**Background**

A rehabilitation robotics laboratory studies how much help people need to squat and to rise from a chair. Its test rigs are tied to a compressor and a bench. It needs a portable pneumatic knee exoskeleton for both legs, worn from the waist, that helps to straighten the knees and leaves the hips free.

**Goals**

- Five sets a year, at no more than €5,000 a set for materials, bought parts and outside work.
- At least 5 N m of help at each knee as a rise begins, at 90° of bend. The help must come on softly.
- Four rises a minute for an hour without recharging.
- Each knee must carry 20 N m in a deep squat.
- Free bending from straight to at least 120°.
- Knee angle read to 0.5°, and the assisting force measured on each leg.
- Mass 3.9 kg. Supply 12 V, 20 W in ordinary running.

**Constraints**

- No hose or cable to a wall.
- A stop or a power failure must leave both knees free.
- Anything carried at the waist: at most 260 mm wide, 140 mm high and 100 mm deep.
- Wearer: thigh girth 590 mm high up and 510 mm above the knee, calf 390 and 365 mm, hip 440 mm above the knee, knee 500 mm above the floor. The lowest 200 mm of the leg stays free for boots.
- The laboratory's software runs on an Arduino Mega 2560 (101.6 × 53.3 mm).
- Dry rooms, 10 to 30 °C. No place at the knee may trap a finger.
- Air connections to common standards, so that spares come from stock.
- The maker is a university workshop with sewing, welding, turning, sheet metal, laminating, milling and several kinds of 3D printing. Outside suppliers offer casting, moulding, forging, laser cutting, circuit boards and surface treatment.

---

**What the leg has to deliver**

Two torques matter. The pump's air must give 5 N m at 90° of bend, and the frame must carry 20 N m when the wearer drops into a squat against trapped air.

The first question is where the air comes from. One rise from 90° moves a piston of the size I expect about 67 mm, which is 0.14 l of free air a leg at 3.3 bar. Four rises a minute on two legs make some 68 l an hour. A 16 g CO2 cartridge holds about 9 l, so a session would eat eight. I take a 12 V, 12 W piston pump instead.

A pneumatic muscle pulling directly on the knee is tempting, since it is light. But with a 50 mm crank, 120° of bend takes 87 mm of stroke, and a muscle shortens by about 24%. It would be 360 mm long plus 113 mm of end fittings, and the hip is only 440 mm above the knee. So an ordinary cylinder does the work. It stands behind the thigh lever and pushes a crank on the shank.

The crank pin is 50 mm from the knee axis and 28° behind the shank. That gives an arm of 24 mm with the leg straight, 50 mm near 65° and 45.5 mm at 90°. A 20 mm bore at 3.3 bar pushes with 104 N, or 4.7 N m at 90°: too little. A 25 mm bore (491 mm²) pushes with 162 N, or 7.4 N m. At 8 bar it gives 393 N and at best 19.6 N m, just under the squat load. With a fixed upper pivot, the standard 100 mm stroke covers 0 to 135°, with 2.3 mm left at the straight end and 5.9 mm at the bent end.

**A store that is also a spring**

The pump can't follow a rise, so each leg needs stored air. A rigid bottle and a fixed cylinder mount would be simpler and lighter, but the help would arrive as a jolt. I use a short muscle, 20 mm in bore and 100 mm long, as the tank, and hang the cylinder's upper pivot from its head. The cylinder's push then stretches the muscle, which gives.

The price is a slide. The pivot lies 36 mm behind the muscle, so 393 N makes 14 N m. Two size 9 carriages, 33 mm apart, take that as 430 N each, against a rating of 1.86 kN. Stop bars limit the head to 18 mm down and 3 mm up.

The thigh lever is solid, 16 × 9 mm in 7075. It is weakest at the lower stop's two screws, where the 14 N m gives 58 MPa. The cylinder also lies 10 mm inside the muscle's plane, which adds 3.9 N m across the thin way, or 29 MPa. The sum is 87 MPa, before the straps' load, which is to be tested with the cuff on.

**The leg sits to one side**

The shank straps centre 172 mm below the knee, so 20 N m is 116 N there. The calf's middle lies about 95 mm inside the linkage, so the same pull twists the knee by 11 N m. This twist, not the torque, sizes the hinge.

In a plain 7 mm plate, a flanged bush 8 mm long would see 6 × 11,000 / (12 × 8²) = 86 MPa at its edges, too much for a moving plastic bush. A boss on the plate lets me use one 15 mm long, at 24 MPa, plus 2 MPa from the rod's push. The 12 mm pin tapers without a shoulder into a press fit in the shank's plate, where the twist gives 77 MPa. It is stainless 303, which is not magnetic, because its head carries the angle sensor's magnet.

Below the crank the shank lever alone carries the straps' pull and its twist. It is 9 mm thick with 6 mm windows. I estimate 200 MPa beside them, still to be tested.

Both hinge plates carry their own stops. A tooth meets a shoulder at 0°, and two flats meet at 135°. The tooth is low and slopes at 60°, so that it pushes a finger out, and a guard fills the gap above it.

A rigid hip joint would add mass and restrain a joint that must stay free. Each leg module hangs from the belt on a webbing loop instead, and 56 mm of hook and loop sets the knee's height.

**Air that lets go**

Normally closed valves would lock the legs when power fails. I use five normally open 3/2 valves. With its coil off, the valve on top of the head joins store and cylinder, and the one behind the cylinder vents it. The main switch cuts all coils, and everything empties through the two rear valves.

In a squat the shut cylinder acts as an air spring. A 100 kg load cell on the rod measures the push. At 7 bar a comparator opens the top valve and spills air into the store. An 8 bar relief is the last resort, and the store has its own at 6 bar.

**Making ten legs a year**

Levers, hinge plates, anchor and stops are milled from 7075, the manifold from 6061; the 6061 rod adapter and the pins are turned. No tooling pays at this number.

The cuffs could be carbon laminate, thinner and lighter. That needs three moulds, since the left and right shank cuffs differ, and hand lay-up for twenty shells. The cost aim decides for PA12 printed from powder, 4.5 mm thick at the thigh and 5 mm at the shank, because the straps bend the shells at the slots' ends. Crank cheeks, head brackets and guards are printed the same way, and the pin bores are reamed. Foam pads line the cuffs.

The box is PETG, printed from filament, and is worn in front, clear of a chair's back. Side by side, pump and electronics would need about twice its 200 × 120 mm face, so they lie in two storeys. Packs, pump and manifold sit in a tray, and the boards sit on a deck above. The pump floats on rubber grommets. A shield board brings the Arduino's pins to keyed sockets.

Cylinder, muscle, guide, valves and G1/8 and G1/4 push-in fittings are catalogue parts. An 8 mm tube feeds each muscle, with slack for a trailing leg; 4 mm tube does the rest. One sleeved harness a leg is tied to a peg on the head bracket. The load cell's lead is tied to the rod adapter, and reaches it in a loose turn that rolls as the rod moves.

I assemble the knee first, then lever, rail and muscle. The muscle's feed tee goes in before the head bracket covers it. The cylinder is laid on the open inner cheek before the outer one closes over it. Cuffs come last; with the straps drawn out, their screws are reached through holes in the pads. The box opens with four screws.

**Check**

- Help at 90°: to be tested. A store charged to 3.3 bar gives 7.4 N m, but it loses pressure as it fills the cylinder, and the seals rub. With the leg straight the arm leaves 3.9 N m at 3.3 bar.
- Soft onset: to be tested.
- Four rises a minute: to be tested. Charging takes about 6 s (18 mm at 3 mm/s).
- One hour: met. 36.6 Wh lasts 1.3 h even at the 27.6 W peak, and the logic pack's 2.5 Ah lasts 12 h at 0.2 A.
- 20 N m: missed as support. The spill at 7 bar holds the air to 17 N m at best, to 15.6 N m at 90° and to 13 N m at 105°, past which it is let out. A 32 mm bore on the same crank must take over, set back to clear the muscle: at 6.5 bar, where the spill ends, it gives 523 N × 45.5 mm = 23.8 N m at 90°, for more air. At 105° that falls to 19.7 N m, so bore and crank must be worked out for the squat's full depth, which the laboratory must name. The frame is sized for 20 N m, which is to be tested, at the shank lever and the cuffs above all; it must then bear 643 N × 50 mm = 32 N m at the 8 bar relief.
- 120° of bend: met with the muscle relaxed, at 135°; missed with it charged. The piston then bottoms near 107°. The controller lets the air out past 105°, which is to be tested, but at 180°/s those 2° last 11 ms, too short to empty a muscle. With 24 mm of slide the piston could bottom near 99°, and for that 105° is too late, so the slide stops at 18 mm. The larger cylinder must close 7 mm shorter than this one, with at least 105 mm of stroke, to reach 120° on a charged muscle.
- Angle: to be tested. The controller's steps are 360° / 1,024 = 0.35°, but the sensor and its magnet add their own error. Force: met, by a load cell on each rod, which reads to 981 N against 393 N at 8 bar.
- Mass: missed, at an estimated 4.6 kg. Pump, cylinders, muscles, valves and packs alone weigh 1.8 kg. The slide and the thick nylon cuffs are what I paid for softness and cost. All four cuffs weigh about 0.4 kg, so carbon ones can't save the 0.7 kg, and the larger cylinders and their frame add more. Will the laboratory accept the mass?
- 12 V, 20 W: missed at full load. Pump and 24 V loads make 19.9 W before the converter's loss. Once the coils have pulled in, the controller holds them at 70% duty. They then take 0.7² × 6.25 W = 3.1 W, which brings the sum to 16.7 W before that loss. Whether they stay in is to be tested.
- No line to a wall: met.
- Knees free without power: to be tested for venting time.
- Box at the waist: met, about 225 × 120 × 90 mm over the strap bars, without belt and harnesses. The harnesses' sleeves start 272 mm apart: if they count, which the laboratory must say, they have to move in.
- Wearer's girths: met, with straps drawn on circles 591, 509, 390 and 364 mm round, and hook and loop to adjust. Hip: met, the thigh lever ends 374 mm above the knee. Boots: met, 240 mm free.
- Arduino: met, its 101.6 × 53.3 mm lie on the 200 × 120 mm deck. Standard air connections: met, with G1/8, G1/4 and M5 threads and 4 and 8 mm tube.
- Dry rooms: met; the hinge runs dry and unsealed, and would not suit dirt. 10 to 30 °C: not shown. Pump and boards warm the PETG box, whose heat after an hour at 30 °C is to be measured.
- Finger traps: missed. The cylinder's nose closes to 7 mm from the nut on its rod, which needs a telescoping cover that passes the tee at the lower port. The other gaps are to be tested.
- Cost: not costed. Printed cuffs and catalogue air parts serve it.

One more weak spot: if the slide seized with the muscle long, pump air would pull with about 800 N. In a thigh lever 6 mm thick with 8 mm windows, whose middle is 28 mm away, that is 467 MPa, close to yield, and at the store's 6 bar limit it could bend. That is why the lever is solid and 9 mm thick: at 6 bar, 1,500 N × 29.5 mm / 135 mm³ = 328 MPa at its worst holes. The slide must still be checked by hand before each session.

The larger cylinder, its frame and the rod's cover are not in the model that follows. Next:

1. Before release: redo cylinder and frame with their sums, and cover the rod.
2. Also before release: program and test the coils' hold, price a set and settle the mass.

design.py (build123d, millimetres) builds the pieces and their assembly, and ends with product, the parts list, where each made piece names the folder of its shop programs. Its other words: bodies: what moves as one, the first standing still; joins: how the copies of a body hold; joints: a tree, each at 0 in the pose drawn; flexible: thin and springy; stops: copies that meet at the end of a range; loops: pins that close a linkage; cables: drawn only; order: each copy with the way it comes from, and how far; show: about six seconds of the product at work; stands: false if it is held, hung or bolted down; mounted: what a wall, door or bench holds; yearly: how many are made in a year; spec: the ratings, loads, sizes and flows of such a product; drives: what moves each axis. Part 1 of 4:

FILE: design.py
"""Portable pneumatic knee exoskeleton: two leg modules that hang from a waist belt with the control box.

Leg pieces are drawn for the right leg, about the knee axis: x forward, y up, z outward from the muscle's axis.
Box pieces are drawn about the middle of the box's back: x to the wearer's left, y up, z forward.
An outline is a list of (x, y, radius), counter-clockwise: its corner circles, joined by tangents; a hollow corner is negative.
"""
import math

from build123d import *


RIGHT, LEFT = 1, -1
SIDES = (RIGHT, LEFT)
SIDE_NAME = {RIGHT: "right", LEFT: "left"}
X, Y, Z = Vector(1, 0, 0), Vector(0, 1, 0), Vector(0, 0, 1)
CUT = Mode.SUBTRACT

# ---- as worn
KNEE_X, KNEE_Y, KNEE_Z = 242, 5, 259.3  # z = 0 is the shank pads' lower edge
LEAN = 3
BOX_Y, BELT_Z = -140, KNEE_Z + 575
HIP_UP = 440  # the hanger bends here, beside the wearer's hip

# ---- screws
PITCH = {2: 0.4, 2.5: 0.45, 3: 0.5, 4: 0.7, 5: 0.8}
CLEAR = {2: 2.4, 2.5: 2.9, 3: 3.4, 4: 4.5, 5: 5.5}
CAP_HEAD = {2: 3.8, 2.5: 4.5, 3: 5.5, 4: 7, 5: 8.5}
BUTTON_HEAD = {3: (5.7, 1.65), 4: (7.6, 2.2), 5: (9.5, 2.75)}
KEY = {2: 1.5, 2.5: 2, 3: 2.5, 4: 3, 5: 4}
SUNK_HEAD = 2.24  # ISO 10642, times the thread
INSERT_D, INSERT_L, INSERT_HOLE = 4, 5, 7.5  # M3 heat-set insert
PILOT = {2.2: 1.7, 2.9: 2.4}  # for screws that form their thread in plastic
G18, G18_PITCH, G18_CORE = 9.73, 0.907, 8.8  # G1/8
G14, G14_PITCH = 13.16, 1.337  # G1/4
STUD_D, STUD_PITCH, STUD_CORE = 10, 1.25, 8.8  # M10 x 1.25 on the piston rod and the muscle
LEAD_IN = 0.3
PRINT_PLAY = 0.25  # a side

# ---- slider-crank
KNEE_RANGE = 135
CRANK_R, CRANK_ANGLE = 50, 28
CRANK_PIN = (-CRANK_R * math.sin(math.radians(CRANK_ANGLE)), -CRANK_R * math.cos(math.radians(CRANK_ANGLE)))
PIVOT = (-26, 330)
ROD_Z = -10  # the cylinder's plane
PIN_SPAN = math.dist(PIVOT, CRANK_PIN)
ROD_WAY = Vector(CRANK_PIN[0] - PIVOT[0], CRANK_PIN[1] - PIVOT[1], 0).normalized()

# ---- levers
BAR_X, BAR_W, BAR_T, BAR_END_R = 10, 16, 9, 3.5
SEAT_PLAY, SEAT_R = 0.1, 3.2  # a lever's groove in its hinge plate
THIGH_FACE, THIGH_ENDS = -25, (58, 374)  # this lever is solid, in case the slide seizes with the muscle long
THIGH_CUFF_SCREWS = (125, 205, 288)
SHANK_FACE, SHANK_ENDS = 0, (-192, -9.5)
SHANK_T, SHANK_WINDOW_W = 9, 6  # below the crank this bar alone takes the straps' 116 N and their twist, at every squat
SHANK_SEAT = SHANK_FACE - SHANK_T
SHANK_WINDOWS = [(-94, -67), (-130, -107), (-170, -143)]
SHANK_CUFF_SCREWS = (-101, -136.5, -177)
SHANK_HINGE_SCREWS = (-15.5, -29)

# ---- muscle anchor: (height from, height to, z of the face)
ANCHOR_ENDS = (20.5, 110)
ANCHOR_STEPS = [(84, 110, 8), (72, 84, 1), (20.5, 72, -4)]
ANCHOR_SEAT = -10.5  # the tail's inner face
ANCHOR_SCREWS, ANCHOR_BORE, ANCHOR_BORE_Z = (66, 78), 9.5, -10.5
ANCHOR_HINGE_SCREWS = (27, 40)
ANCHOR_TAP, ANCHOR_DRILL = 19.5, 22
DOWEL_UP, DOWEL_D, DOWEL_L, DOWEL_REAM, DOWEL_DRILL = 102, 4, 12, 8, 10
DOWEL_PRESS, DOWEL_SLIP = 3.97, 4.02  # reamers for the piece that keeps a dowel, and for the one that slips over it

# ---- knee hinge
UPPER_Z, UPPER_BOSS_D, UPPER_BOSS_Z = (-16.5, -9.5), 18, -23.5  # a boss under the encoder lengthens the bush's seat
UPPER_FRONT, UPPER_EYE, STOP_UP = 20, 14, -8  # with the leg straight, a tooth of the lower plate meets this shoulder
BEND_STOP, BEND_TILT = 14.4, 5  # with it fully bent, the plates meet on flats this far from the axis; the upper plate's is its rear edge
UPPER_REAR = [(*tuple(Vector(r - BEND_STOP, up).rotate(Axis.Z, -BEND_TILT))[:2], r) for up, r in ((30, 16), (9, 3))]
UPPER_OUTLINE = [(UPPER_FRONT, STOP_UP, 0), (UPPER_FRONT - 1, 45, 1), *UPPER_REAR, (0, 0, UPPER_EYE), (12.8, STOP_UP - 2.2, -2.2)]
LOWER_Z, LOWER_HEAD_Z, LOWER_END = (-16, SHANK_FACE), -8.5, -35
LOWER_OUTLINE = [(0, 0, 15), (-5, LOWER_END + 3, 3), (UPPER_FRONT - 0.5, LOWER_END + 0.5, 0.5), (UPPER_FRONT - 12, -10, 12)]
TOOTH_X, TOOTH_SLOPE = 16.5, 60  # the tooth is low and its front falls away, so that it pushes a finger out as the knee straightens
TOOTH_FOOT, BEND_ANGLE = Vector(TOOTH_X, STOP_UP) + X.rotate(Axis.Z, -TOOTH_SLOPE) * 15, math.radians(KNEE_RANGE - BEND_TILT)
LOWER_RELIEF = [(TOOTH_FOOT.X, TOOTH_FOOT.Y), (TOOTH_X, STOP_UP),  # the step that swings round the upper plate
                *[(-(BEND_STOP + up * math.sin(BEND_ANGLE)) / math.cos(BEND_ANGLE), up) for up in (STOP_UP, LOWER_END)]]
BUSH_BORE, BUSH_D, BUSH_L, BUSH_FLANGE, BUSH_T = 12, 14, 15, 20, 1  # long, since the straps' pull twists the knee by 11 N m
THRUST_D, THRUST_T, KNEE_END_PLAY = 18, 0.5, 0.15
KNEE_PIN_D, KNEE_TAPER, KNEE_HEAD_D, KNEE_HEAD_L = 11.97, 1.2, 17, 2  # journal 12 h9, which tapers to the seat with no shoulder
KNEE_SEAT, KNEE_SEAT_L, SEAT_PRESS = 11.5, 7, 0.04  # the pin is pressed to the floor of this blind bore in the lower plate
KNEE_JOURNAL_L = LOWER_HEAD_Z - UPPER_BOSS_Z + THRUST_T + KNEE_END_PLAY
KNEE_FREE, KNEE_TAP, KNEE_DRILL = 6, 16.5, 18  # the knee screw stretches over this free length; it is tightened to 4 N m
MAGNET_D, MAGNET_T, MAGNET_SEAT, MAGNET_DEEP = 6, 2.5, 6.1, 2
GUARD_Z, GUARD_UP, GUARD_T, GUARD_TIP = (-18.5, SHANK_FACE - 0.5), (STOP_UP, 23), 4, -5
GUARD_LIP = [(UPPER_FRONT, GUARD_TIP, 0), (UPPER_FRONT, GUARD_UP[1], 0), (18.5, GUARD_UP[1], 0), (18.5, 20, 0), (12, 20, 0), (12, 11.5, 0)]
GUARD_SCREWS, GUARD_SCREW_Z, GUARD_TAP, GUARD_DRILL = (2, 15), -13, 7, 8.5
ENCODER_SIZE, ENCODER_HOLES, ENCODER_STAND, ENCODER_PLUG, PCB_T = 23, 17, 13, (0, -8), 1.6
ENCODER_KIND, ANGLED_BACK = ("PH", 3), 1.6  # the encoder's socket lies on its side, with its pins in this block behind its shell
AMPLIFIER_UP, AMPLIFIER_D, AMPLIFIER_T, AMPLIFIER_FLOOR = 89, 19.5, 5.5, 2
AMPLIFIER_SPLIT, AMPLIFIER_TOP = AMPLIFIER_FLOOR + AMPLIFIER_T / 2, 2 * AMPLIFIER_FLOOR + AMPLIFIER_T  # from the lever: its case parts on the leads' middle
LEAD_D, CELL_LEAD_D, GRIP_PITCH = 3, 1.5, 4.5
AMPLIFIER_LEADS = [(-GRIP_PITCH, LEAD_D), (0, CELL_LEAD_D), (GRIP_PITCH, LEAD_D)]  # to the harness, the load cell and the encoder
GRIP_W, GRIP_END, GRIP_BITE = 15, 16, 0.2  # the case's tongue squeezes them

# ---- crank
CHEEK_OUT, CHEEK_IN = (SHANK_FACE, 8), (-24, -17)
CRANK_BACK = [(-25, -20, 13), (-20, -37, 18), (3, -1, 60), (17, -59, 1)]
CRANK_OUTER = [(BAR_X + BAR_W / 2, LOWER_END, 0), (BAR_X - BAR_W / 2, LOWER_END, 0), (-6, -11, 7.5), *CRANK_BACK]
CRANK_INNER = [(BAR_X + BAR_W / 2, LOWER_END - 1, 0), (3, LOWER_END - 1, 0), (-1, -21, 4), (-6, -10, -6), (-21, -10, 4), *CRANK_BACK]
CRANK_BLOCK_X = -10  # rear face of the spacer between the cheeks
CRANK_SCREW_SHORT, CRANK_SCREW_LONG = (-6, -11), (-3, -28)  # into the lower hinge: through the outer cheek, through the inner one
CRANK_SCREW_BAR, CRANK_SCREW_BACK = (BAR_X, -53), (BAR_X, -43)  # into the shank lever, likewise
CRANK_DOWELS, CRANK_DOWEL_OUT = [(-4, -41), (-4, -54)], 4.5  # they keep the two cheeks' pin bores in line
CRANK_PIN_D, CRANK_PIN_HEAD, CRANK_GROOVE = 5, 9, 4
PIVOT_PIN_D, PIVOT_PIN_HEAD, PIVOT_GROOVE = 8, 11, 6
PIN_PLAY, PIN_HEAD_L, PIN_TAIL, GROOVE_W, CLIP_T, CLIP_GAP = 0.04, 1.5, 1.7, 0.8, 0.7, 0.5
NUT = {8: (13, 4), STUD_D: (16, 5)}  # across flats, height

# ---- cylinder 25 x 100 with the mounting sizes of ISO 6432 (tail M22 with an eye 8 x 16, rod M10 x 1.25, ports G1/8), and what hangs on its rod
BORE, STROKE, BARREL_D, CAP_D, CAP_L = 25, 100, 26.5, 27, 17
NOSE_D, NOSE_L, SHOULDER, ROD_D, ROD_REACH, ROD_THREAD = 22, 22, 176, 10, 204, 22
EYE_W, EYE_NECK, PORT_FACE = 16, 10.5, 12.5
EYE_TAIL, EYE_TAIL_MOST = 16, 18  # behind the pin: as drawn, and the most that the standard allows
CYLINDER_PORTS = (17.5, 168)
ADAPTER_D, ADAPTER_L, ADAPTER_NOSE, ADAPTER_NOSE_L, ADAPTER_TAP, ADAPTER_DRILL = 15, 31, 13, 6, 18, 20
ADAPTER_AT, ADAPTER_FLATS, ADAPTER_FLATS_L = 6, 11, 5  # from the rod's shoulder; spanner flats on the nose
LEAD_TIE_AT = 12  # from the adapter's upper end: a tie holds the load cell's lead here
CELL_D, CELL_L, CELL_STUD = 12, 8, 7
SHIM_D, SHIM_T = 10, 0.5  # picked from 0.1 to 0.8, so that the rod end comes tight with the cell's lead to the rear
EYE_H, EYE_HEAD, EYE_C, EYE_SHANK, EYE_TAP, BALL_D, BALL_W = 27, 16, 6, 9, 11, 11.11, 8  # female rod end M5
PISTON_OUT = PIN_SPAN - ROD_REACH - ADAPTER_AT - ADAPTER_L - CELL_L - SHIM_T - EYE_H

# ---- muscle and its slide
MUSCLE_FREE, MUSCLE_TRAVEL, MUSCLE_STRETCH, HOSE_D, HOSE_BORE = 100, 18, 3, 25, 20
FITTING_L, SLEEVE_L, SLEEVE_D, FITTING_AF, FITTING_FACE, MUSCLE_PORT, MUSCLE_STUD = 56.5, 30.5, 34, 19, 11, 12.5, 17
HOSE_IN = (28, 4)  # in the lower and the upper sleeve; the upper one slides over the hose for its shortening
MUSCLE_TOP = ANCHOR_ENDS[1] + 2 * FITTING_L + MUSCLE_FREE
CARRIAGE_UPS, CARRIAGE_L = (346, 313), 28.9  # two size 9 carriages share the cylinder's 14 N m about the muscle
CARRIAGE_W, CARRIAGE_H, CARRIAGE_HOLES = 20, 10, (15, 10)
HEAD_TOP, TAIL_END = 361, 291.5  # these ends of the head bracket strike the stops
TOP_STOP, LOW_STOP = HEAD_TOP + MUSCLE_STRETCH, TAIL_END - MUSCLE_TRAVEL
STOP_BAR, STOP_SCREWS = (10, 30, 6), [(0, -4.5), (0, 4.5)]  # across the lever at each end of the rail
STOP_UPS = (LOW_STOP - STOP_BAR[0] / 2, TOP_STOP + STOP_BAR[0] / 2)
RAIL_W, RAIL_H, RAIL_L, RAIL_PITCH, RAIL_SINK, RAIL_UP = 9, 6.5, 90, 20, 3.5, (LOW_STOP + TOP_STOP) / 2
RAIL_SCREWS = [RAIL_UP + k * RAIL_PITCH for k in range(-2, 3)]

# ---- head bracket and the valves on it
HEAD_FRONT, HEAD_REAR, HEAD_Z, HEAD_FLOOR = 25, -38, (-24, 16), 7
HEAD_OUTLINE = [(HEAD_FRONT, MUSCLE_TOP, 0), (HEAD_FRONT - 3, HEAD_TOP - 3, 3), (HEAD_REAR + 10, HEAD_TOP - 10, 10), (HEAD_REAR + 6, 332, 6), (*PIVOT, 9),
                (-15, MUSCLE_TOP - 3, -3)]
HEAD_BACK, HEAD_POCKET_Z, HEAD_POCKET_W, HEAD_SCREW_Z = THIGH_FACE + CARRIAGE_H, -9, 24, -11.5  # the screws' heads lie below the nut's socket
TAIL_W, TAIL_LOW, TAIL_FACE = 30, 297.5, -10.25  # a channel behind the muscle's fitting reaches down to the lower carriage
TOE_FACE = -17.5  # from there two toes, one on each side of the rail, pass behind the muscle's sleeve to the lower stop
FORK_Z, FORK_FRONT, FORK_ROOF, SOCKET_D = (ROD_Z - EYE_W / 2 - PRINT_PLAY, ROD_Z + EYE_W / 2 + PRINT_PLAY), PIVOT[0] + 15, PIVOT[1] + EYE_TAIL_MOST + 2, 22.6
VALVE_L, VALVE_BODY_L, VALVE_H, VALVE_COIL_H, VALVE_T, VALVE_MOUTH = 73, 34, 26, 24, 10, 16
VALVE_PORT_1, VALVE_PORT_2, VALVE_PORT_33, VALVE_HOLES, VALVE_CORE = 19, 13, 7, [(29, -8), (29, 8)], (12, 10, 5)
VALVE_PORTS = [(VALVE_PORT_1, -1), (VALVE_PORT_33, -1), (VALVE_PORT_2, 1)]
TOP_VALVE_AT, TOP_VALVE_WAY = Vector(4, HEAD_TOP + VALVE_T / 2, 16), Vector(-1, 0, -1).normalized()
REAR_VALVE_AT = Vector(-81, 254, ROD_Z)
REAR_VALVE_SCREWS = [REAR_VALVE_AT + Vector(across, along) for along, across in VALVE_HOLES]
HARNESS_D, PEG_AT, PEG_D, PEG_END, PEG_ANGLE, TIE_Z = 11, Vector(-73, 352, FORK_Z[0]), 8, 0, 120, -7  # takes the harness's tie
ARM_PAD = [(at.X, at.Y, 4.5) for at in REAR_VALVE_SCREWS]  # an arm reaches down behind the rear valve, which is screwed to its end
ARM_OUTLINE = [HEAD_OUTLINE[2], (PEG_AT.X, PEG_AT.Y, 6), (-78, 325, 9), *ARM_PAD, (-58, 322, -10), (HEAD_REAR + 6, 338, 6)]
ARM_WINDOWS = [[(-61, 345, 6), (-47, 345, 6)], [(-78, 320, 3.5), (-80, 296, 5)]]
TIE_W, TIE_T, TIE_HEAD = 2.5, 1, (5, 3.6, 4.7)

# ---- push-in fittings: tube, thread, its length, hexagon, seat to the run, half run, body
SMALL_TEE = (4, G18, 5.5, 13, 14.5, 18.5, 10)
LARGE_TEE = (8, G14, 6.5, 17, 21, 21, 14.5)
HEX_H, COLLAR_L, COLLAR_IN, TUBE_IN = 5, 2.5, 4, 12
REDUCER_STEM, REDUCER_L = 27, 31
ELBOW_REACH, ELBOW_RUN = 13, 21

RIB_WALL, RIM_R, WEB_T, WEB_W, SLOT_W, SLOT_L = 2, 1.2, 1.5, 50, 4.5, 56
PAD_T, PAD_PAST, PAD_SLOT = 3, 2, 6  # a pad lines the whole shell and stands out past its rim
WEB_R = 1.5 * WEB_T  # tightest fold, on the webbing's middle
LAP, TAPE_T = WEB_T + 0.15, 1  # one layer sewn on another; each of hook tape and loop tape, when pressed together
CLOSED = WEB_T + 2 * TAPE_T  # one layer on another, with both tapes between them
THIGH_CUFF_HALF = [(31, 124, 12), (32, 191, 14), (42, 232, -22), (30, 273, 16), (28, 346, 18)]
SHANK_CUFF_HALF = [(26, -242, 14), (27, -106, 14)]
# Each shell is curved a little flatter than the leg, so that its rims lie clear.
# In nylon it is thicker than a laminate, since the straps' pull bends it at the slots' ends
THIGH_CUFF = dict(x=BAR_X, apex=-36.5, r=111.5, thick=4.5, half=THIGH_CUFF_HALF, slots=28, straps=(294, 157), screws=THIGH_CUFF_SCREWS, access=10)
SHANK_CUFF = dict(x=5, apex=-36, r=74, thick=5, half=SHANK_CUFF_HALF, slots=27, straps=(-136, -208), screws=SHANK_CUFF_SCREWS, access=14)
THIGH_RIB, RIB_LIP, HANGER_SLOT = (112, 344), 1.5, 354  # the slot's upper edge
SNAP_X, SNAP_UPS, SNAP_L, SNAP_WALL, SNAP_MOUTH = 19.5, (130, 270), 8, 1.3, 2.4  # the sensors' lead snaps into the rear two of four clips
SHANK_RIB, SHANK_RIB_W, COVER_ENDS, COVER_T = (-195, -92), 21, (-195, -97), 1.6
LOOPS = {"Upper thigh strap": (THIGH_CUFF, 0, (5, -138, 94)), "Lower thigh strap": (THIGH_CUFF, 1, (6, -123, 81)),
         "Upper shank strap": (SHANK_CUFF, 0, (-2, -109, 62)), "Lower shank strap": (SHANK_CUFF, 1, (-3, -105, 58))}  # cuff, slot, circle round the leg
LOOP_LAP = (180, 280)  # degrees over which a strap lies on itself, hook on loop
BELT_X, BELT_ANGLE = 190, 55
BUCKLE_L, BUCKLE_W, BUCKLE_H, BUCKLE_BASE, BUCKLE_WALL, BUCKLE_SLOT, BUCKLE_CROWN = 58, 58, 11, 2, 3, 17, 2
EAR_BAR_D, BAR_D, BOX_STRAP_L = 8, 4, 80  # the bars that a box strap is sewn round, and their distance
BELT_TAIL = 68  # each end of the belt comes out of its buckle, to be pulled, and lies behind the box strap
HANGER_FOLD, HANGER_NECK, HANGER_Z, HANGER_BEND = 601.2, 548, (-48, -35.7), 60  # its fold rests on the belt's upper edge
HANGER_LAP = 56  # its ends close hook on loop just above the cuff, which sets the knee's height

# ---- control box
BOX_W, BOX_H, BOX_D, WALL, POST = 200, 120, 90, 2.5, 9
TRAY_D, DECK_T, POST_TOP, COVER_BORE = 45, 3, 84, 3.2
DECK_FACE, STANDOFF = TRAY_D + DECK_T, 5
CORNERS = [(sx * (BOX_W - POST) / 2, sy * (BOX_H - POST) / 2) for sx in (-1, 1) for sy in (-1, 1)]
EAR_BAR, EAR_TOP, CORD_HOLE = (107, TRAY_D + 3.5), TRAY_D + 7.5, (103.5, -33)
FLOOR_Y = WALL - BOX_H / 2
PACK, PACK_X, SMALL_PACK, SMALL_PACK_X, PACK_STRAP_X, PACK_STRAP_W = (132, 42, 21), -22, (90, 42, 14), -30, -28, 20
PUMP_AT, PUMP_CASE, PUMP_MOTOR, PUMP_HEAD_H, PUMP_HOLES = (-70.5, 16), (38, 38, 36), (36, 52), 21, 24
GROMMET_HOLE, GROMMET_D, GROMMET_T, PUMP_BOSS_D = 6, 9, 1.5, 14  # the pump floats on four grommets, and touches nothing hard
PUMP_SCREW_D, PUMP_SHOULDER, PUMP_THREAD, PUMP_SCREW_HEAD = 4, 4, 5, (7, 3)  # a shoulder screw squeezes each one by a sixth of its lips
PUMP_SEAT = 0.5 + PUMP_SCREW_HEAD[1] + PUMP_SHOULDER  # the heads lie sunk in the box's back
GROMMET_Z = PUMP_SEAT - PUMP_SHOULDER / 2
MANIFOLD_L, MANIFOLD_S, MANIFOLD_AT, MANIFOLD_BORE = 56, 20, (49.5, 38, 17.5), 5
SENSOR_X, INLET_X, RELIEF_X, MANIFOLD_HOLES = 13, -1, -13, [(-10, 6.5), (10, 6.5)]
PORT_TAP, INLET_TAP, PORT_DRILL = 7, 6, 8.5
PUMP_VALVE_AT = Vector(88, -8, TRAY_D - VALVE_T / 2)
SWITCH_AT, SWITCH_CUTOUT = (98, 40.5, 70.5), (19, 12.7)  # in the box's left side, clear of the belly and under the wearer's hand
FUSE_AT, FUSE_SIZE = (71, -47), (28, 12, 14)
XT30, XT30_NOSE, XT30_PITCH, XT30_CUP = (10.2, 5.2), 6, 5, (2.6, 2)  # the drive battery's plug: its section, the length that mates, pins, solder cups
XT30_AT, XT30_L, XT30_SEAT = Vector(69, -33, 24.5 + XT30[1] / 2), 10, 7  # the mouth of its fixed half, which a finger reaches by the left window
SHELF_W, SHELF_T, JACK_AT, JACK_D, JACK_L = 20, 3, (-30, 54, 13), 8, 13  # for the charger's socket
ARDUINO, ARDUINO_AT, ARDUINO_HOLES = (101.6, 53.3), (-50.8, -53), [(14, 2.5), (15.2, 50.8), (90.2, 50.8), (96.5, 2.5)]  # Mega 2560 hole pattern
PIN_PITCH, STRIP_H, HEADER_H, HEADER_PINS, HEADER_PIN = 2.54, 8.5, 2.5, 8, (0.64, 6)
HEADERS = [((first + 3.5) * PIN_PITCH, row * PIN_PITCH) for first, row in ((18, 20), (11, 1), (20, 1), (29, 1))]  # Mega 2560: D7-D0, power, A0-A7, A8-A15
SHIELD, SHIELD_AT, SPACER_D, SPACER_L = (91, 57), (4.8, -26.4), 4.5, STRIP_H + HEADER_H  # it brings the controller's pins to keyed sockets
SHIELD_SOCKETS = {"right switches": (-28, 16, "PH", 4), "left switches": (20, 16, "PH", 4), "right sensors": (-30, 2, "PH", 6),
                  "left sensors": (32, 2, "PH", 6), "pressure": (8, 2, "PH", 5), "pump": (35, -13, "PH", 3)}
USB_AT, USB_PLUG = (-6, 38, PCB_T + 5.5), (8, 7.3, 9)  # the controller's USB-B socket: its mouth, and the plug's shell in it
CONVERTER, CONVERTER_AT, CONVERTER_HOLES = (43, 21), (0, 42), [(-15, 8), (15, -8)]
SWITCHER, SWITCHER_HOLES, SWITCHER_AT = (55, 45), (47, 37), [(-59, 33), (59, 33)]
SWITCHER_OUTS, SWITCHER_POWER, SWITCHER_SIGNAL = [(-12, 17), (0, 17), (12, 17)], (-10, -17), (8, -17)
SWITCHER_SOCKETS = [(*SWITCHER_POWER, "XH", 3), (*SWITCHER_SIGNAL, "XH", 4), *[(*at, "XH", 2) for at in SWITCHER_OUTS]]
PUMP_CARD, PUMP_CARD_AT, PUMP_CARD_HOLES = (34, 34), (69.5, -39), [(x, y) for y in (1, -13) for x in (-13, 13)]  # the 12 V board
PUMP_SIGNAL, TERMINAL_AT, TERMINAL_POLES, TERMINAL_PITCH, TERMINAL_FRONT, TERMINAL_WIRE = (0, -12.5, "PH", 3), (0, 11.3), 6, 5, 4, 3.6
WIRE_WINDOWS, WIRE_NOTCH = [(14, 14, 24, 14), (-70, -46, 20, 12)], 42  # through the deck and in its top edge
FLOOR_WINDOW_X, FLOOR_WINDOWS_Z, FLOOR_WINDOW, GUSSET = 71, (24, 67), (30, 24), 9  # the floors are open near their ends
FLOOR_TABS, FLOOR_TAB_W = (-50, 0, 50), 8  # they prop the tray's floor on the deck
PANEL, PANEL_AT, PANEL_HOLES = (30, 70), (98, -5, 68), 60
# Encoder, load cell, vent valve, fill valve, insole. No two are alike: 5 V goes by JST PH, 24 V by JST XH.
PANEL_SOCKETS = [(10.5, 21, "PH", 3), (10.5, 7.5, "XH", 4), (10.5, -7.5, "XH", 2), (10.5, -21, "XH", 3), (-3, 17, "PH", 4)]
JST = {"XH": (2.5, 4.9, 5.75, 7), "PH": (2, 3.9, 4.5, 6), "PHD": (2, 3.9, 5, 6.5)}  # pitch, length beyond the outer pins, width, height
PANEL_HEADER, PLUG_OUT, PLUG_GRIP = (-6, -6, "PHD", 12), 3, 0.06  # in two rows, on the panel's back


# ================================================================ sketch and feature helpers
def tangents(circles):
    """The straight runs (from, to, heading) that join a row of circles; a run passes right of a positive one."""
    runs = []
    for (x0, y0, r0), (x1, y1, r1) in zip(circles, circles[1:]):
        way = math.atan2(y1 - y0, x1 - x0) - math.asin((r1 - r0) / math.hypot(x1 - x0, y1 - y0))
        s, c = math.sin(way), math.cos(way)
        runs.append(((x0 + r0 * s, y0 - r0 * c), (x1 + r1 * s, y1 - r1 * c), way))
    return runs


def wrap(before, after, r):
    """The angle through which a path turns round a circle between two runs."""
    return math.copysign(math.copysign(1, r) * (after[2] - before[2]) % math.tau, r)


def trace(circles):
    """Draws the runs and arcs from the first circle's run to the last one's."""
    runs = tangents(circles)
    for a, b, _ in runs:
        Line(a, b)
    for before, after, (x, y, r) in zip(runs, runs[1:], circles[1:]):
        if r:
            mid = before[2] + wrap(before, after, r) / 2
            ThreePointArc(before[1], (x + r * math.sin(mid), y - r * math.cos(mid)), after[0])


def outline(circles):
    first = tangents(circles[:2])[0]
    start = (*((p + q) / 2 for p, q in zip(first[0], first[1])), 0)
    with BuildSketch() as shape:
        with BuildLine():
            trace([start, *circles[1:], circles[0], start])
        make_face()
    return shape.sketch.clean()


def both_halves(half, x=0):
    return [(x + a, b, r) for a, b, r in half] + [(x - a, b, r) for a, b, r in reversed(half)]


def bar_outline(ends, low_r, high_r, width=BAR_W, x=0):
    return both_halves([(width / 2 - low_r, ends[0] + low_r, low_r), (width / 2 - high_r, ends[1] - high_r, high_r)], x)


def slab(circles, z0, z1, mode=Mode.ADD):
    extrude(outline(circles).moved(Pos(0, 0, z0)), amount=z1 - z0, dir=Z, mode=mode)


def block(xs, ys, zs, mode=Mode.ADD):
    with Locations(tuple((a + b) / 2 for a, b in (xs, ys, zs))):
        Box(*(abs(b - a) for a, b in (xs, ys, zs)), mode=mode)


def about(middle, size):
    return middle - size / 2, middle + size / 2


def boss(at, way, d, length, mode=Mode.ADD):
    with Locations(Plane(origin=at, z_dir=way)):
        Cylinder(d / 2, length, align=(Align.CENTER, Align.CENTER, Align.MIN), mode=mode)


def hole(at, way, d, depth):
    boss(at, way, d, depth, CUT)


def countersink(at, way, d, angle=90):
    with Locations(Plane(origin=at, z_dir=way)):
        Cone(d / 2, 0, d / 2 / math.tan(math.radians(angle / 2)), align=(Align.CENTER, Align.CENTER, Align.MIN), mode=CUT)


def blind(at, way, d, depth, core, drilled):
    """A tapped or reamed hole, with the drill's further depth and point."""
    hole(at, way, d, depth)
    hole(at, way, core, drilled)
    countersink(Vector(at) + way * drilled, way, core, 118)


def sunk_hole(at, way, d, depth):
    hole(at, way, CLEAR[d], depth)
    countersink(at, way, SUNK_HEAD * d)


def hexagon(at, way, across, length, mode=Mode.ADD):
    with BuildSketch(Plane(origin=at, z_dir=way)) as shape:
        RegularPolygon(across / 2, 6, major_radius=False)
    extrude(shape.sketch, amount=length, dir=way, mode=mode)


def slot(x, ys, width, z0, z1):
    slab([(x, ys[0] + width / 2, width / 2), (x, ys[1] - width / 2, width / 2)], z0, z1, CUT)


def turned(profile, mode=Mode.ADD):
    """Revolves (radius, z) points about z."""
    with BuildSketch(Plane.XZ) as shape:
        with BuildLine():
            Polyline(*profile, close=True)
        make_face()
    revolve(shape.sketch, Axis.Z, mode=mode)


def mirrored(right):
    with BuildPart() as left:
        add(mirror(right, about=Plane.YZ, mode=Mode.PRIVATE))
    return left.part


def grid(middle, pitch):
    return [(middle[0] + sx * pitch[0] / 2, middle[1] + sy * pitch[1] / 2) for sy in (1, -1) for sx in (-1, 1)]


# ================================================================ machined pieces of a leg
THIGH_OUTLINE = bar_outline(THIGH_ENDS, 1, 1)
THIGH_TAPPED = {d: [(0, up) for up in ups] for d, ups in {5: ANCHOR_SCREWS, 4: THIGH_CUFF_SCREWS, 3: RAIL_SCREWS, 2: (AMPLIFIER_UP,)}.items()}
THIGH_TAPPED[3] += [(across, up) for up in STOP_UPS for _, across in STOP_SCREWS]
SHANK_TAPPED = {5: [(0, up) for _, up in (CRANK_SCREW_BAR, CRANK_SCREW_BACK)], 4: [(0, up) for up in SHANK_CUFF_SCREWS]}
STOP_OUTLINE = bar_outline(about(0, STOP_BAR[1]), 1, 1, STOP_BAR[0])
SHANK_OUTLINE = bar_outline(SHANK_ENDS, 1, BAR_END_R)
ANCHOR_OUTLINE = bar_outline(ANCHOR_ENDS, BAR_END_R, 0)
UPPER_GROOVE = bar_outline((ANCHOR_ENDS[0] - SEAT_PLAY, 60), SEAT_R, SEAT_R, BAR_W + SEAT_PLAY, BAR_X)
LOWER_GROOVE = bar_outline((-50, SHANK_ENDS[1] + SEAT_PLAY), SEAT_R, SEAT_R, BAR_W + SEAT_PLAY, BAR_X)
ENCODER_SCREWS = grid((0, 0), (ENCODER_HOLES, ENCODER_HOLES))


def make_thigh_lever():
    with BuildPart() as lever:
        slab(THIGH_OUTLINE, -BAR_T, 0)
        for d, points in THIGH_TAPPED.items():
            with Locations(*points):
                Hole(d / 2)
        with Locations((0, DOWEL_UP)):
            CounterSinkHole(DOWEL_SLIP / 2, DOWEL_D / 2 + LEAD_IN, counter_sink_angle=90)
    return lever.part


def make_shank_lever():
    with BuildPart() as lever:
        slab(SHANK_OUTLINE, -SHANK_T, 0)
        for window in SHANK_WINDOWS:
            slot(0, window, SHANK_WINDOW_W, -SHANK_T, 0)
        for d, points in SHANK_TAPPED.items():
            with Locations(*points):
                Hole(d / 2)
        for up in SHANK_HINGE_SCREWS:
            sunk_hole((0, up, 0), -Z, 4, SHANK_T)
    return lever.part


def make_slide_stop():
    with BuildPart() as stop:
        slab(STOP_OUTLINE, -STOP_BAR[2], 0)
        for at in STOP_SCREWS:
            sunk_hole((*at, 0), -Z, 3, STOP_BAR[2])
    return stop.part


def make_muscle_anchor():
    top, tail = ANCHOR_STEPS[0][2], ANCHOR_STEPS[-1][2]
    with BuildPart() as anchor:
        slab(ANCHOR_OUTLINE, THIGH_FACE, top)
        for low, high, face in ANCHOR_STEPS[1:]:
            block((-BAR_W, BAR_W), (low, high), (face, top), CUT)
        block((-BAR_W, BAR_W), (ANCHOR_ENDS[0], THIGH_ENDS[0]), (THIGH_FACE, ANCHOR_SEAT), CUT)
        with Locations(*[(0, up, top) for up in ANCHOR_SCREWS]):
            CounterBoreHole(CLEAR[5] / 2, ANCHOR_BORE / 2, top - ANCHOR_BORE_Z)
        for up in ANCHOR_HINGE_SCREWS:
            sunk_hole((0, up, tail), -Z, 4, tail - ANCHOR_SEAT)
        blind((0, ANCHOR_ENDS[1], 0), -Y, STUD_D, ANCHOR_TAP, STUD_CORE, ANCHOR_DRILL)  # M10 x 1.25 for the muscle
        blind((0, DOWEL_UP, THIGH_FACE), Z, DOWEL_PRESS, DOWEL_REAM, DOWEL_D - 0.2, DOWEL_DRILL)
        countersink((0, DOWEL_UP, THIGH_FACE), Z, DOWEL_D + 2 * LEAD_IN)
    return anchor.part


def make_right_upper_hinge():
    with BuildPart() as plate:
        slab(UPPER_OUTLINE, *UPPER_Z)
        boss((0, 0, UPPER_Z[0]), -Z, UPPER_BOSS_D, UPPER_Z[0] - UPPER_BOSS_Z)
        slab(UPPER_GROOVE, ANCHOR_SEAT, UPPER_Z[1], CUT)
        with Locations((0, 0, UPPER_Z[1])):
            CounterSinkHole(BUSH_D / 2, BUSH_D / 2 + LEAD_IN, counter_sink_angle=90)  # 14 H7 for the bush
        with Locations(*[(BAR_X, up) for up in ANCHOR_HINGE_SCREWS]):
            Hole(4 / 2)  # M4
        with Locations(*ENCODER_SCREWS[:2]):
            Hole(2.5 / 2)  # M2.5
        for up in GUARD_SCREWS:
            blind((UPPER_FRONT, up, GUARD_SCREW_Z), -X, 3, GUARD_TAP, 3 - PITCH[3], GUARD_DRILL)
    return plate.part


def make_left_upper_hinge():
    return mirrored(make_right_upper_hinge())


def make_right_lower_hinge():
    relief = [(*p, 0) for p in (*reversed(LOWER_RELIEF), (LOWER_RELIEF[0][0], 20), (LOWER_RELIEF[-1][0], 20))]
    with BuildPart() as plate:
        slab(LOWER_OUTLINE, *LOWER_Z)
        slab(relief, LOWER_Z[0], LOWER_HEAD_Z, CUT)
        slab(LOWER_GROOVE, SHANK_SEAT, SHANK_FACE, CUT)
        hole((0, 0, LOWER_HEAD_Z), Z, KNEE_SEAT, KNEE_SEAT_L)  # 11.5 H7
        countersink((0, 0, LOWER_HEAD_Z), Z, KNEE_SEAT + 2 * LEAD_IN)
        with Locations((0, 0)):
            Hole(CLEAR[5] / 2)
        with Locations(CRANK_SCREW_SHORT, CRANK_SCREW_LONG, *[(BAR_X, up) for up in SHANK_HINGE_SCREWS]):
            Hole(4 / 2)  # M4
    return plate.part


def make_left_lower_hinge():
    return mirrored(make_right_lower_hinge())


def knee_pin_profile():
    """From the seat's end to the head; z = 0 is the lower hinge's inner face."""
    seat, journal, head, c = (KNEE_SEAT + SEAT_PRESS) / 2, KNEE_PIN_D / 2, KNEE_HEAD_D / 2, LEAD_IN
    end = -KNEE_JOURNAL_L - KNEE_HEAD_L
    return [(seat - c, KNEE_SEAT_L), (seat, KNEE_SEAT_L - c), (seat, 0), (journal, -KNEE_TAPER),
            (journal, -KNEE_JOURNAL_L), (head, -KNEE_JOURNAL_L), (head, end + c), (head - c, end)]


def make_knee_pin():
    profile, tip = knee_pin_profile(), Vector(0, 0, KNEE_SEAT_L)
    end = profile[-1][1]
    with BuildPart() as pin:
        turned([(0, KNEE_SEAT_L), *profile, (0, end)])
        blind(tip, -Z, 5, KNEE_TAP, 5 - PITCH[5], KNEE_DRILL)  # M5
        hole(tip, -Z, CLEAR[5], KNEE_FREE)
        countersink(tip - Z * KNEE_FREE, -Z, CLEAR[5], 118)
        hole((0, 0, end), Z, MAGNET_SEAT, MAGNET_DEEP)
    return pin.part


def headed_pin_profile(d, head, grip):
    """From the tip to the head; z = 0 lies under the head."""
    r, tip = (d - PIN_PLAY) / 2, -(grip + CLIP_GAP + GROOVE_W + PIN_TAIL)
    return [(r - 0.5, tip), (r, tip + 0.5), (r, 0), (head / 2, 0), (head / 2, PIN_HEAD_L - LEAD_IN), (head / 2 - LEAD_IN, PIN_HEAD_L)]


def headed_pin(d, head, grip, groove):
    profile, z = headed_pin_profile(d, head, grip), -grip - CLIP_GAP
    with BuildPart() as pin:
        turned([(0, profile[0][1]), *profile, (0, PIN_HEAD_L)])
        turned([(groove / 2, z), (d, z), (d, z - GROOVE_W), (groove / 2, z - GROOVE_W)], CUT)  # for a DIN 6799 clip
    return pin.part


CRANK_PIN_SIZES = (CRANK_PIN_D, CRANK_PIN_HEAD, CHEEK_OUT[1] - CHEEK_IN[0], CRANK_GROOVE)
PIVOT_PIN_SIZES = (PIVOT_PIN_D, PIVOT_PIN_HEAD, HEAD_Z[1] - HEAD_Z[0], PIVOT_GROOVE)


def make_crank_pin():
    return headed_pin(*CRANK_PIN_SIZES)


def make_pivot_pin():
    return headed_pin(*PIVOT_PIN_SIZES)


ADAPTER_PROFILE = [(ADAPTER_NOSE / 2 - 0.5, ADAPTER_L), (ADAPTER_NOSE / 2, ADAPTER_L - 0.5), (ADAPTER_NOSE / 2, ADAPTER_L - ADAPTER_NOSE_L),
                   (ADAPTER_D / 2, ADAPTER_L - ADAPTER_NOSE_L - 1), (ADAPTER_D / 2, 0.5), (ADAPTER_D / 2 - 0.5, 0)]  # the nose passes between the cheeks


def make_rod_adapter():
    with BuildPart() as adapter:
        turned([(0, ADAPTER_L), *ADAPTER_PROFILE, (0, 0)])
        blind((0, 0, 0), Z, STUD_D, ADAPTER_TAP, STUD_CORE, ADAPTER_DRILL)
        hole((0, 0, ADAPTER_L), -Z, 5, ADAPTER_L - ADAPTER_DRILL)  # M5 for the load cell
        for side in (-1, 1):
            block((side * ADAPTER_FLATS / 2, side * ADAPTER_D), about(0, ADAPTER_D), (ADAPTER_L - ADAPTER_FLATS_L, ADAPTER_L), CUT)
    return adapter.part


# ================================================================ printed pieces of a leg
CHEEK_BORES = {CRANK_SCREW_SHORT: (4, 8.2, 3), CRANK_SCREW_BAR: (5, 10, 3)}  # screw, counterbore, its depth
BACK_BORE = (10.5, 4.5)  # the inner cheek's counterbore
SLIP_REAM, SLIP_DRILL = CRANK_DOWEL_OUT + 0.5, CRANK_DOWEL_OUT + 1
BALL_BOSS_D, BALL_BOSS_FOOT = 8.5, (14, 3)  # the outer cheek's boss stands on a wider foot


def make_right_outer_crank():
    with BuildPart() as cheek:
        slab(CRANK_OUTER, *CHEEK_OUT)
        chamfer(cheek.faces().sort_by(Axis.Z)[-1].edges(), 0.6)
        boss((*CRANK_PIN, CHEEK_OUT[0]), -Z, *BALL_BOSS_FOOT)
        boss((*CRANK_PIN, CHEEK_OUT[0]), -Z, BALL_BOSS_D, CHEEK_OUT[0] - ROD_Z - BALL_W / 2 - PRINT_PLAY)
        chamfer(cheek.faces().sort_by(Axis.Z)[0].edges(), LEAD_IN)
        with Locations((*CRANK_PIN, CHEEK_OUT[1])):
            CounterSinkHole(CRANK_PIN_D / 2, CRANK_PIN_D / 2 + LEAD_IN, counter_sink_angle=90)
        for at, (d, bore, deep) in CHEEK_BORES.items():
            with Locations((*at, CHEEK_OUT[1])):
                CounterBoreHole(CLEAR[d] / 2, bore / 2, deep)
        with Locations(CRANK_SCREW_LONG):  # open over the tip of the inner cheek's screw
            Hole(CLEAR[4] / 2)
        for at in CRANK_DOWELS:
            blind((*at, CHEEK_OUT[0]), Z, DOWEL_SLIP, SLIP_REAM, DOWEL_D - 0.2, SLIP_DRILL)
            countersink((*at, CHEEK_OUT[0]), Z, DOWEL_D + 2 * LEAD_IN)
    return cheek.part


def make_left_outer_crank():
    return mirrored(make_right_outer_crank())


def make_right_inner_crank():
    rear, ball = BAR_X - BAR_W / 2, ROD_Z - BALL_W / 2 - PRINT_PLAY
    with BuildPart() as cheek:
        slab(CRANK_INNER, CHEEK_IN[0], CHEEK_OUT[0])
        chamfer(cheek.faces().sort_by(Axis.Z)[0].edges(), 0.6)
        block((-50, CRANK_BLOCK_X), (-70, 0), (CHEEK_IN[1], SHANK_FACE), CUT)  # room for the rod end
        block((-50, 30), (LOWER_END - 1, 0), (CHEEK_IN[1], SHANK_FACE), CUT)  # room for the hinge
        block((rear, 30), (-70, 0), (SHANK_SEAT, SHANK_FACE), CUT)  # the lever's seat: the rod's push goes into its flank
        boss((*CRANK_SCREW_LONG, CHEEK_IN[1]), Z, 9, LOWER_Z[0] - CHEEK_IN[1])
        boss((*CRANK_PIN, CHEEK_IN[1]), Z, BALL_BOSS_D, ball - CHEEK_IN[1])
        chamfer(cheek.faces().sort_by_distance((*CRANK_PIN, ball))[0].edges(), LEAD_IN)
        with Locations((*CRANK_PIN, ball)):
            CounterSinkHole(CRANK_PIN_D / 2, CRANK_PIN_D / 2 + LEAD_IN, counter_sink_angle=90)
        for at, d in ((CRANK_SCREW_LONG, 4), (CRANK_SCREW_BACK, 5)):
            with Locations(at):
                Hole(CLEAR[d] / 2)
        hole((*CRANK_SCREW_BACK, CHEEK_IN[0]), Z, *BACK_BORE)
        for at in CRANK_DOWELS:
            blind((*at, CHEEK_OUT[0]), -Z, DOWEL_PRESS, DOWEL_REAM, DOWEL_D - 0.2, DOWEL_DRILL)
            countersink((*at, CHEEK_OUT[0]), -Z, DOWEL_D + 2 * LEAD_IN)
    return cheek.part


def make_left_inner_crank():
    return mirrored(make_right_inner_crank())


def make_right_knee_guard():
    front = UPPER_FRONT + GUARD_T
    with BuildPart() as guard:
        block((UPPER_FRONT, front), GUARD_UP, GUARD_Z)
        chamfer(guard.faces().sort_by(Axis.X)[-1].edges(), 1)
        slab([(UPPER_FRONT, GUARD_UP[0], 0), (UPPER_FRONT + 1, GUARD_UP[0], 0), (UPPER_FRONT, GUARD_TIP, 0)], *GUARD_Z, CUT)  # clears the lower hinge
        slab(GUARD_LIP, UPPER_Z[1], GUARD_Z[1])  # fills the pinch in front of the lower hinge's head
        for up in GUARD_SCREWS:
            sunk_hole((front, up, GUARD_SCREW_Z), -X, 3, GUARD_T)
    return guard.part


def make_left_knee_guard():
    return mirrored(make_right_knee_guard())


def make_encoder_holder():
    half = ENCODER_HOLES / 2
    with BuildPart() as holder:
        for x in (-half, half):
            slab([(x, -half, 3.2), (x, half, 3.2)], 0, ENCODER_STAND)
        block((-half, half), (half, half + 3.2), (0, ENCODER_STAND - 3))
        hole((0, 0, 0), Z, UPPER_BOSS_D + 2 * PRINT_PLAY, ENCODER_STAND - 2.5)  # centres on the boss, and clears the pin's head
        with Locations(*ENCODER_SCREWS[:2]):
            Hole(CLEAR[2.5] / 2)
        with Locations(*ENCODER_SCREWS[2:]):
            Hole(PILOT[2.2] / 2)
    return holder.part


def amplifier_case(zs):
    """The part of the amplifier's case that lies between two heights above the lever."""
    with BuildPart() as case:
        slab([(0, 0, AMPLIFIER_D / 2 + 2), *[(side * (GRIP_W / 2 - 1), 1 - GRIP_END, 1) for side in (-1, 1)]], *zs)
        hole((0, 0, AMPLIFIER_FLOOR), Z, AMPLIFIER_D + 2 * PRINT_PLAY, AMPLIFIER_T)
        for x, d in AMPLIFIER_LEADS:
            hole((x, 0, AMPLIFIER_SPLIT), -Y, d - GRIP_BITE, GRIP_END)
    return case.part


def make_amplifier_holder():
    with BuildPart() as holder:
        add(amplifier_case((0, AMPLIFIER_SPLIT)))
        for side in (-1, 1):  # cheeks that clock it on the lever
            block((side * (BAR_W / 2 + PRINT_PLAY), side * (BAR_W / 2 + 2.2)), (-5.5, 5.5), (-BAR_T + 1, 0))
        with Locations((0, 0)):
            Hole(CLEAR[2] / 2)
    return holder.part


def make_amplifier_lid():
    """It centres on the amplifier, and the leads in its grooves clock it."""
    with BuildPart() as lid:
        add(amplifier_case((AMPLIFIER_SPLIT, AMPLIFIER_TOP)))
        fillet(lid.faces().sort_by(Axis.Z)[-1].edges(), 0.9)
        sunk_hole((0, 0, AMPLIFIER_TOP), -Z, 2, AMPLIFIER_FLOOR)
    return lid.part


TOP_VALVE_ACROSS = Vector(TOP_VALVE_WAY.Z, 0, -TOP_VALVE_WAY.X)
TOP_VALVE_SCREWS = [TOP_VALVE_AT + TOP_VALVE_WAY * x + TOP_VALVE_ACROSS * y for x, y in VALVE_HOLES]
CARRIAGE_SCREWS = [at for up in CARRIAGE_UPS for at in grid((BAR_X, up), CARRIAGE_HOLES)]

def make_right_head_bracket():
    pocket, floor = about(BAR_X, HEAD_POCKET_W), MUSCLE_TOP + HEAD_FLOOR
    fork = [(PEG_AT.X, MUSCLE_TOP - 9, 0), (FORK_FRONT, MUSCLE_TOP - 9, 0), (FORK_FRONT - 2, FORK_ROOF - 2, 2), (PEG_AT.X, FORK_ROOF, 0)]
    with BuildPart() as head:
        slab(HEAD_OUTLINE, *HEAD_Z)
        chamfer(head.faces().sort_by(Axis.Z)[-1].edges(), 0.8)
        slab(fork, *FORK_Z, CUT)
        cheek = head.faces().filter_by(Plane.XY).filter_by_position(Axis.Z, ROD_Z, 0)[0]
        chamfer(cheek.edges().filter_by(lambda edge: edge.center().X < FORK_FRONT - 1 and edge.center().Y < FORK_ROOF - 1), 0.8)  # leads the eye in
        slab(ARM_OUTLINE, HEAD_Z[0], FORK_Z[0])
        for window in ARM_WINDOWS:
            slab(window, HEAD_Z[0], FORK_Z[0], CUT)
        slab(ARM_PAD, FORK_Z[0], ROD_Z - VALVE_T / 2)
        for at in REAR_VALVE_SCREWS:
            hole(at - Z * VALVE_T / 2, -Z, INSERT_D, INSERT_HOLE)
        boss(PEG_AT, Z, PEG_D, PEG_END - PEG_AT.Z)
        block(about(BAR_X, TAIL_W), (TAIL_LOW, MUSCLE_TOP), (HEAD_Z[0], TAIL_FACE))
        block(about(BAR_X, TAIL_W), (TAIL_END, MUSCLE_TOP), (HEAD_Z[0], TOE_FACE))  # the carriages' seat parts this into the toes
        block(about(BAR_X, CARRIAGE_W + 2 * PRINT_PLAY), (TAIL_END, HEAD_TOP), (HEAD_Z[0], HEAD_BACK), CUT)  # the carriages' seat
        block(pocket, (floor, 370), (HEAD_POCKET_Z, 20), CUT)
        block((BAR_X, 40), (floor, 370), (0, 20), CUT)
        hole((BAR_X, floor, 0), Y, SOCKET_D, 40)  # room for the nut's socket
        with Locations(Location((HEAD_FRONT, MUSCLE_TOP, HEAD_Z[1]), (0, 45, 0))):
            Box(13, 30, 13, mode=CUT)
        hole((BAR_X, MUSCLE_TOP, 0), Y, STUD_D + 2 * PRINT_PLAY, HEAD_FLOOR)
        countersink((BAR_X, MUSCLE_TOP, 0), Y, STUD_D + 1.6)
        with Locations((*PIVOT, HEAD_Z[1])):
            CounterSinkHole(PIVOT_PIN_D / 2, PIVOT_PIN_D / 2 + LEAD_IN, counter_sink_angle=90)
        for at in CARRIAGE_SCREWS:
            hole((*at, HEAD_BACK), Z, CLEAR[3], 6)
            hole((*at, HEAD_SCREW_Z), Z, 6.2, HEAD_POCKET_Z - HEAD_SCREW_Z + 1)
        for at in TOP_VALVE_SCREWS:
            hole((at.X, HEAD_TOP, at.Z), -Y, INSERT_D, INSERT_HOLE)
    return head.part


def make_left_head_bracket():
    return mirrored(make_right_head_bracket())


def cuff_axis(cuff, x):
    return Vector(x, -300, cuff["apex"] - cuff["r"])


def cuff_face(cuff, x, depth=0):
    """The height of the shell's outer face, or of a layer below it, this far from its middle."""
    return cuff["apex"] - cuff["r"] + math.sqrt((cuff["r"] - depth) ** 2 - x**2)


def curved_plate(shape, cuff, x, depth, thick):
    """The part of the cuff's curve that lies under a sketch, this far below the outer face. Its rims are square to its faces."""
    with BuildPart() as plate:
        extrude(shape.moved(Pos(0, 0, cuff["apex"] - cuff["r"] / 2)), amount=cuff["r"], dir=Z)
        with Locations(Plane(origin=cuff_axis(cuff, x), x_dir=-Z, z_dir=Y)):
            Cylinder(cuff["r"] - depth, 1400, mode=Mode.INTERSECT)
        thicken(plate.faces().filter_by(GeomType.CYLINDER).sort_by(SortBy.AREA)[-1], amount=-thick, mode=Mode.REPLACE)
    return plate.part


def cuff_shell(cuff, x):
    """The curved plate with its rounded rims and its strap slots, its middle at x."""
    with BuildPart() as shell:
        add(curved_plate(outline(both_halves(cuff["half"], x)), cuff, x, 0, cuff["thick"]))
        fillet(shell.faces().sort_by(SortBy.AREA)[-2:].edges(), RIM_R)
        for up in cuff["straps"]:
            for side in (-1, 1):
                slot(x + side * cuff["slots"], about(up, SLOT_L), SLOT_W, -100, 0)
    return shell.part


def rib_section(x, top, width, rear, front):
    """The section of a rib along the cuff that flares in hollow arcs to its feet (x, z)."""
    with BuildSketch(Plane.XZ) as rib:
        with BuildLine():
            Line((x - width / 2, top), (x + width / 2, top))
            TangentArc((x - width / 2, top), rear, tangent=(-0.05, -1))
            TangentArc((x + width / 2, top), front, tangent=(0.05, -1))
            Line(rear, front)
        make_face()
    return rib.sketch


def hanger_slot(width):
    return [(side * (SLOT_L - SLOT_W) / 2, HANGER_SLOT - SLOT_W / 2, width / 2) for side in (-1, 1)]


SNAP_Z = cuff_face(THIGH_CUFF, SNAP_X) + LEAD_D / 2 + PRINT_PLAY
THIGH_CUFF_BACK = cuff_face(THIGH_CUFF, 0, THIGH_CUFF["thick"])


def make_thigh_cuff():
    cuff, seat, foot = THIGH_CUFF, THIGH_FACE - BAR_T, cuff_face(THIGH_CUFF, 16, 1)
    with BuildPart() as shell:
        add(cuff_shell(cuff, 0))
        rib = rib_section(0, seat + RIB_LIP, BAR_W + 4, (-16, foot), (16, foot))
        extrude(rib.moved(Pos(0, THIGH_RIB[0], 0)), amount=THIGH_RIB[1] - THIGH_RIB[0], dir=Y)
        hole(cuff_axis(cuff, 0), Y, 2 * (cuff["r"] - cuff["thick"]), 700)
        block(about(0, BAR_W + 2 * PRINT_PLAY), THIGH_RIB, (seat, 0), CUT)  # the lever's groove
        for lower, upper in zip(THIGH_CUFF_SCREWS, (*THIGH_CUFF_SCREWS[1:], THIGH_RIB[1])):  # the rib is hollow between the screws
            slot(0, (lower + 7, upper - 7), BAR_W - 4, THIGH_CUFF_BACK + RIB_WALL, seat)
        slab(hanger_slot(SLOT_W), -100, 0, CUT)
        fillet(shell.edges(Select.LAST).sort_by_distance((0, HANGER_SLOT, cuff["apex"]))[0], WEB_R - WEB_T / 2)  # the hanger folds over this edge
        for x in (-SNAP_X, SNAP_X):
            for up in SNAP_UPS:
                boss((x, up - SNAP_L / 2, SNAP_Z), Y, LEAD_D + 2 * SNAP_WALL, SNAP_L)
                hole((x, up - SNAP_L / 2, SNAP_Z), Y, LEAD_D, SNAP_L)
                block(about(x, SNAP_MOUTH), about(up, SNAP_L), (SNAP_Z, SNAP_Z + LEAD_D), CUT)
        for up in THIGH_CUFF_SCREWS:
            sunk_hole((0, up, THIGH_CUFF_BACK), Z, 4, 10)
            hole((0, up, THIGH_CUFF_BACK), -Z, SUNK_HEAD * 4, 2)
    return shell.part


SHANK_SCREW_Z = SHANK_SEAT - 6.5  # seat of the cuff's screws, inside the rib
SHANK_POST_D = 12.5  # round each of them


def make_right_shank_cuff():
    cuff, seat, x, foot = SHANK_CUFF, SHANK_SEAT, SHANK_CUFF["x"], cuff_face(SHANK_CUFF, 22, 1)
    (low, high), spans = SHANK_RIB, [(lower + 7, upper - 7) for upper, lower in zip(SHANK_CUFF_SCREWS, SHANK_CUFF_SCREWS[1:])]
    with BuildPart() as rib:
        section = rib_section(BAR_X, seat, SHANK_RIB_W, (x - 22, foot), (x + 22.5, foot))
        extrude(section.moved(Pos(0, low - 16, 0)), amount=high - low + 16, dir=Y)
        hole((-40, low - 16, cuff["apex"] + 13), X, 32, 100)  # the rib runs out in a cove
        block((-40, 60), (low - 20, low), (cuff["apex"] + 13, 0), CUT)
        hole(cuff_axis(cuff, x), Y, 2 * cuff["r"] - cuff["thick"], 700)
    with BuildPart() as hollow:  # round the screws' posts
        section = rib_section(BAR_X, seat - RIB_WALL, SHANK_RIB_W - 2 * RIB_WALL, (x - 16.5, foot - 1), (x + 18.5, foot - 1))
        extrude(section.moved(Pos(0, low + RIB_WALL, 0)), amount=SHANK_CUFF_SCREWS[0] - low - RIB_WALL, dir=Y)
        hole(cuff_axis(cuff, x), Y, 2 * (cuff["r"] - cuff["thick"] + RIB_WALL), 700)
        for up in SHANK_CUFF_SCREWS:
            hole((BAR_X, up, seat), -Z, SHANK_POST_D, 40)
            block(about(BAR_X, SHANK_RIB_W), about(up, SHANK_POST_D + 1), (SHANK_SCREW_Z, seat), CUT)
    with BuildPart() as shell:
        add(cuff_shell(cuff, x))
        for lower, upper in spans:  # the powder leaves by these
            slot(BAR_X, (lower + 2, upper - 2), 10, -60, 0)
        add(rib.part)
        add(hollow.part, mode=CUT)
        for up in SHANK_CUFF_SCREWS:
            hole((BAR_X, up, seat), -Z, CLEAR[4], 10)
            hole((BAR_X, up, SHANK_SCREW_Z), -Z, 8.5, 40)
    return shell.part


def make_left_shank_cuff():
    return mirrored(make_right_shank_cuff())


def make_lever_cover():
    with BuildPart() as cover:
        block(about(0, SHANK_RIB_W), COVER_ENDS, (-SHANK_T, COVER_T))
        fillet(cover.edges().filter_by(Axis.Y).group_by(Axis.Z)[-1], 2.5)
        block(about(0, BAR_W + 2 * PRINT_PLAY), (SHANK_ENDS[0] - 2 * PRINT_PLAY, 0), (-SHANK_T, 0), CUT)
    return cover.part


# ================================================================ webbing and pads: a path of circles, from one end to the other
def band(path, width, thick=WEB_T):
    runs = tangents(path)
    with BuildPart() as strap:
        with BuildSketch():
            with BuildLine():
                ends = []
                for o in (-thick / 2, thick / 2):
                    tips = [(x + o * math.sin(run[2]), y - o * math.cos(run[2]), 0) for (x, y, _), run in ((path[0], runs[0]), (path[-1], runs[-1]))]
                    trace([tips[0], *[(x, y, r + o) for x, y, r in path[1:-1]], tips[1]])
                    ends.append(tips)
                for a, b in zip(*ends):
                    Line(a[:2], b[:2])
            make_face()
        extrude(amount=width / 2, both=True)
    return strap.part


def leaving(circle, angle, run):
    """The end of a straight run that leaves a circle counter-clockwise at that angle."""
    x, y, r = circle
    c, s = math.cos(math.radians(angle)), math.sin(math.radians(angle))
    return x + r * c - run * s, y + r * s + run * c, 0


def loop_path(name):
    """Round the leg, over the cuff's front rim and wing, in through its slot, across the pad, out at the rear and onto itself."""
    cuff, _, leg = LOOPS[name]
    wing, outer = (0, cuff["apex"] - cuff["r"], cuff["r"] + WEB_T / 2), (*leg[:2], leg[2] + CLOSED)
    on_wing = lambda x: (x, wing[1] + math.sqrt((wing[2] - WEB_R) ** 2 + 2**2 - x**2), WEB_R)
    through, rim = cuff["slots"] - WEB_T / 2, max(x + r for x, _, r in cuff["half"]) - RIM_R
    turn = on_wing(through + WEB_R)
    front = [on_wing(rim), wing, turn, (through - WEB_R, turn[1] - cuff["thick"] + 1, -WEB_R)]
    return [leaving(leg, LOOP_LAP[0], -2), leg, *front, *[(-a, b, r) for a, b, r in reversed(front)], outer, leaving(outer, LOOP_LAP[1], 2)]


HOOK, LOOP = (WEB_T + TAPE_T) / 2, (WEB_T + 3 * TAPE_T) / 2  # the tapes' middles, from the middle of the strap's inner end


def leg_tape(name, out):
    x, y, r = LOOPS[name][2]
    circle = (x, y, r + out)
    return band([leaving(circle, LOOP_LAP[0] + 1, -0.5), circle, leaving(circle, LOOP_LAP[1] - 1, 0.5)], WEB_W, TAPE_T)
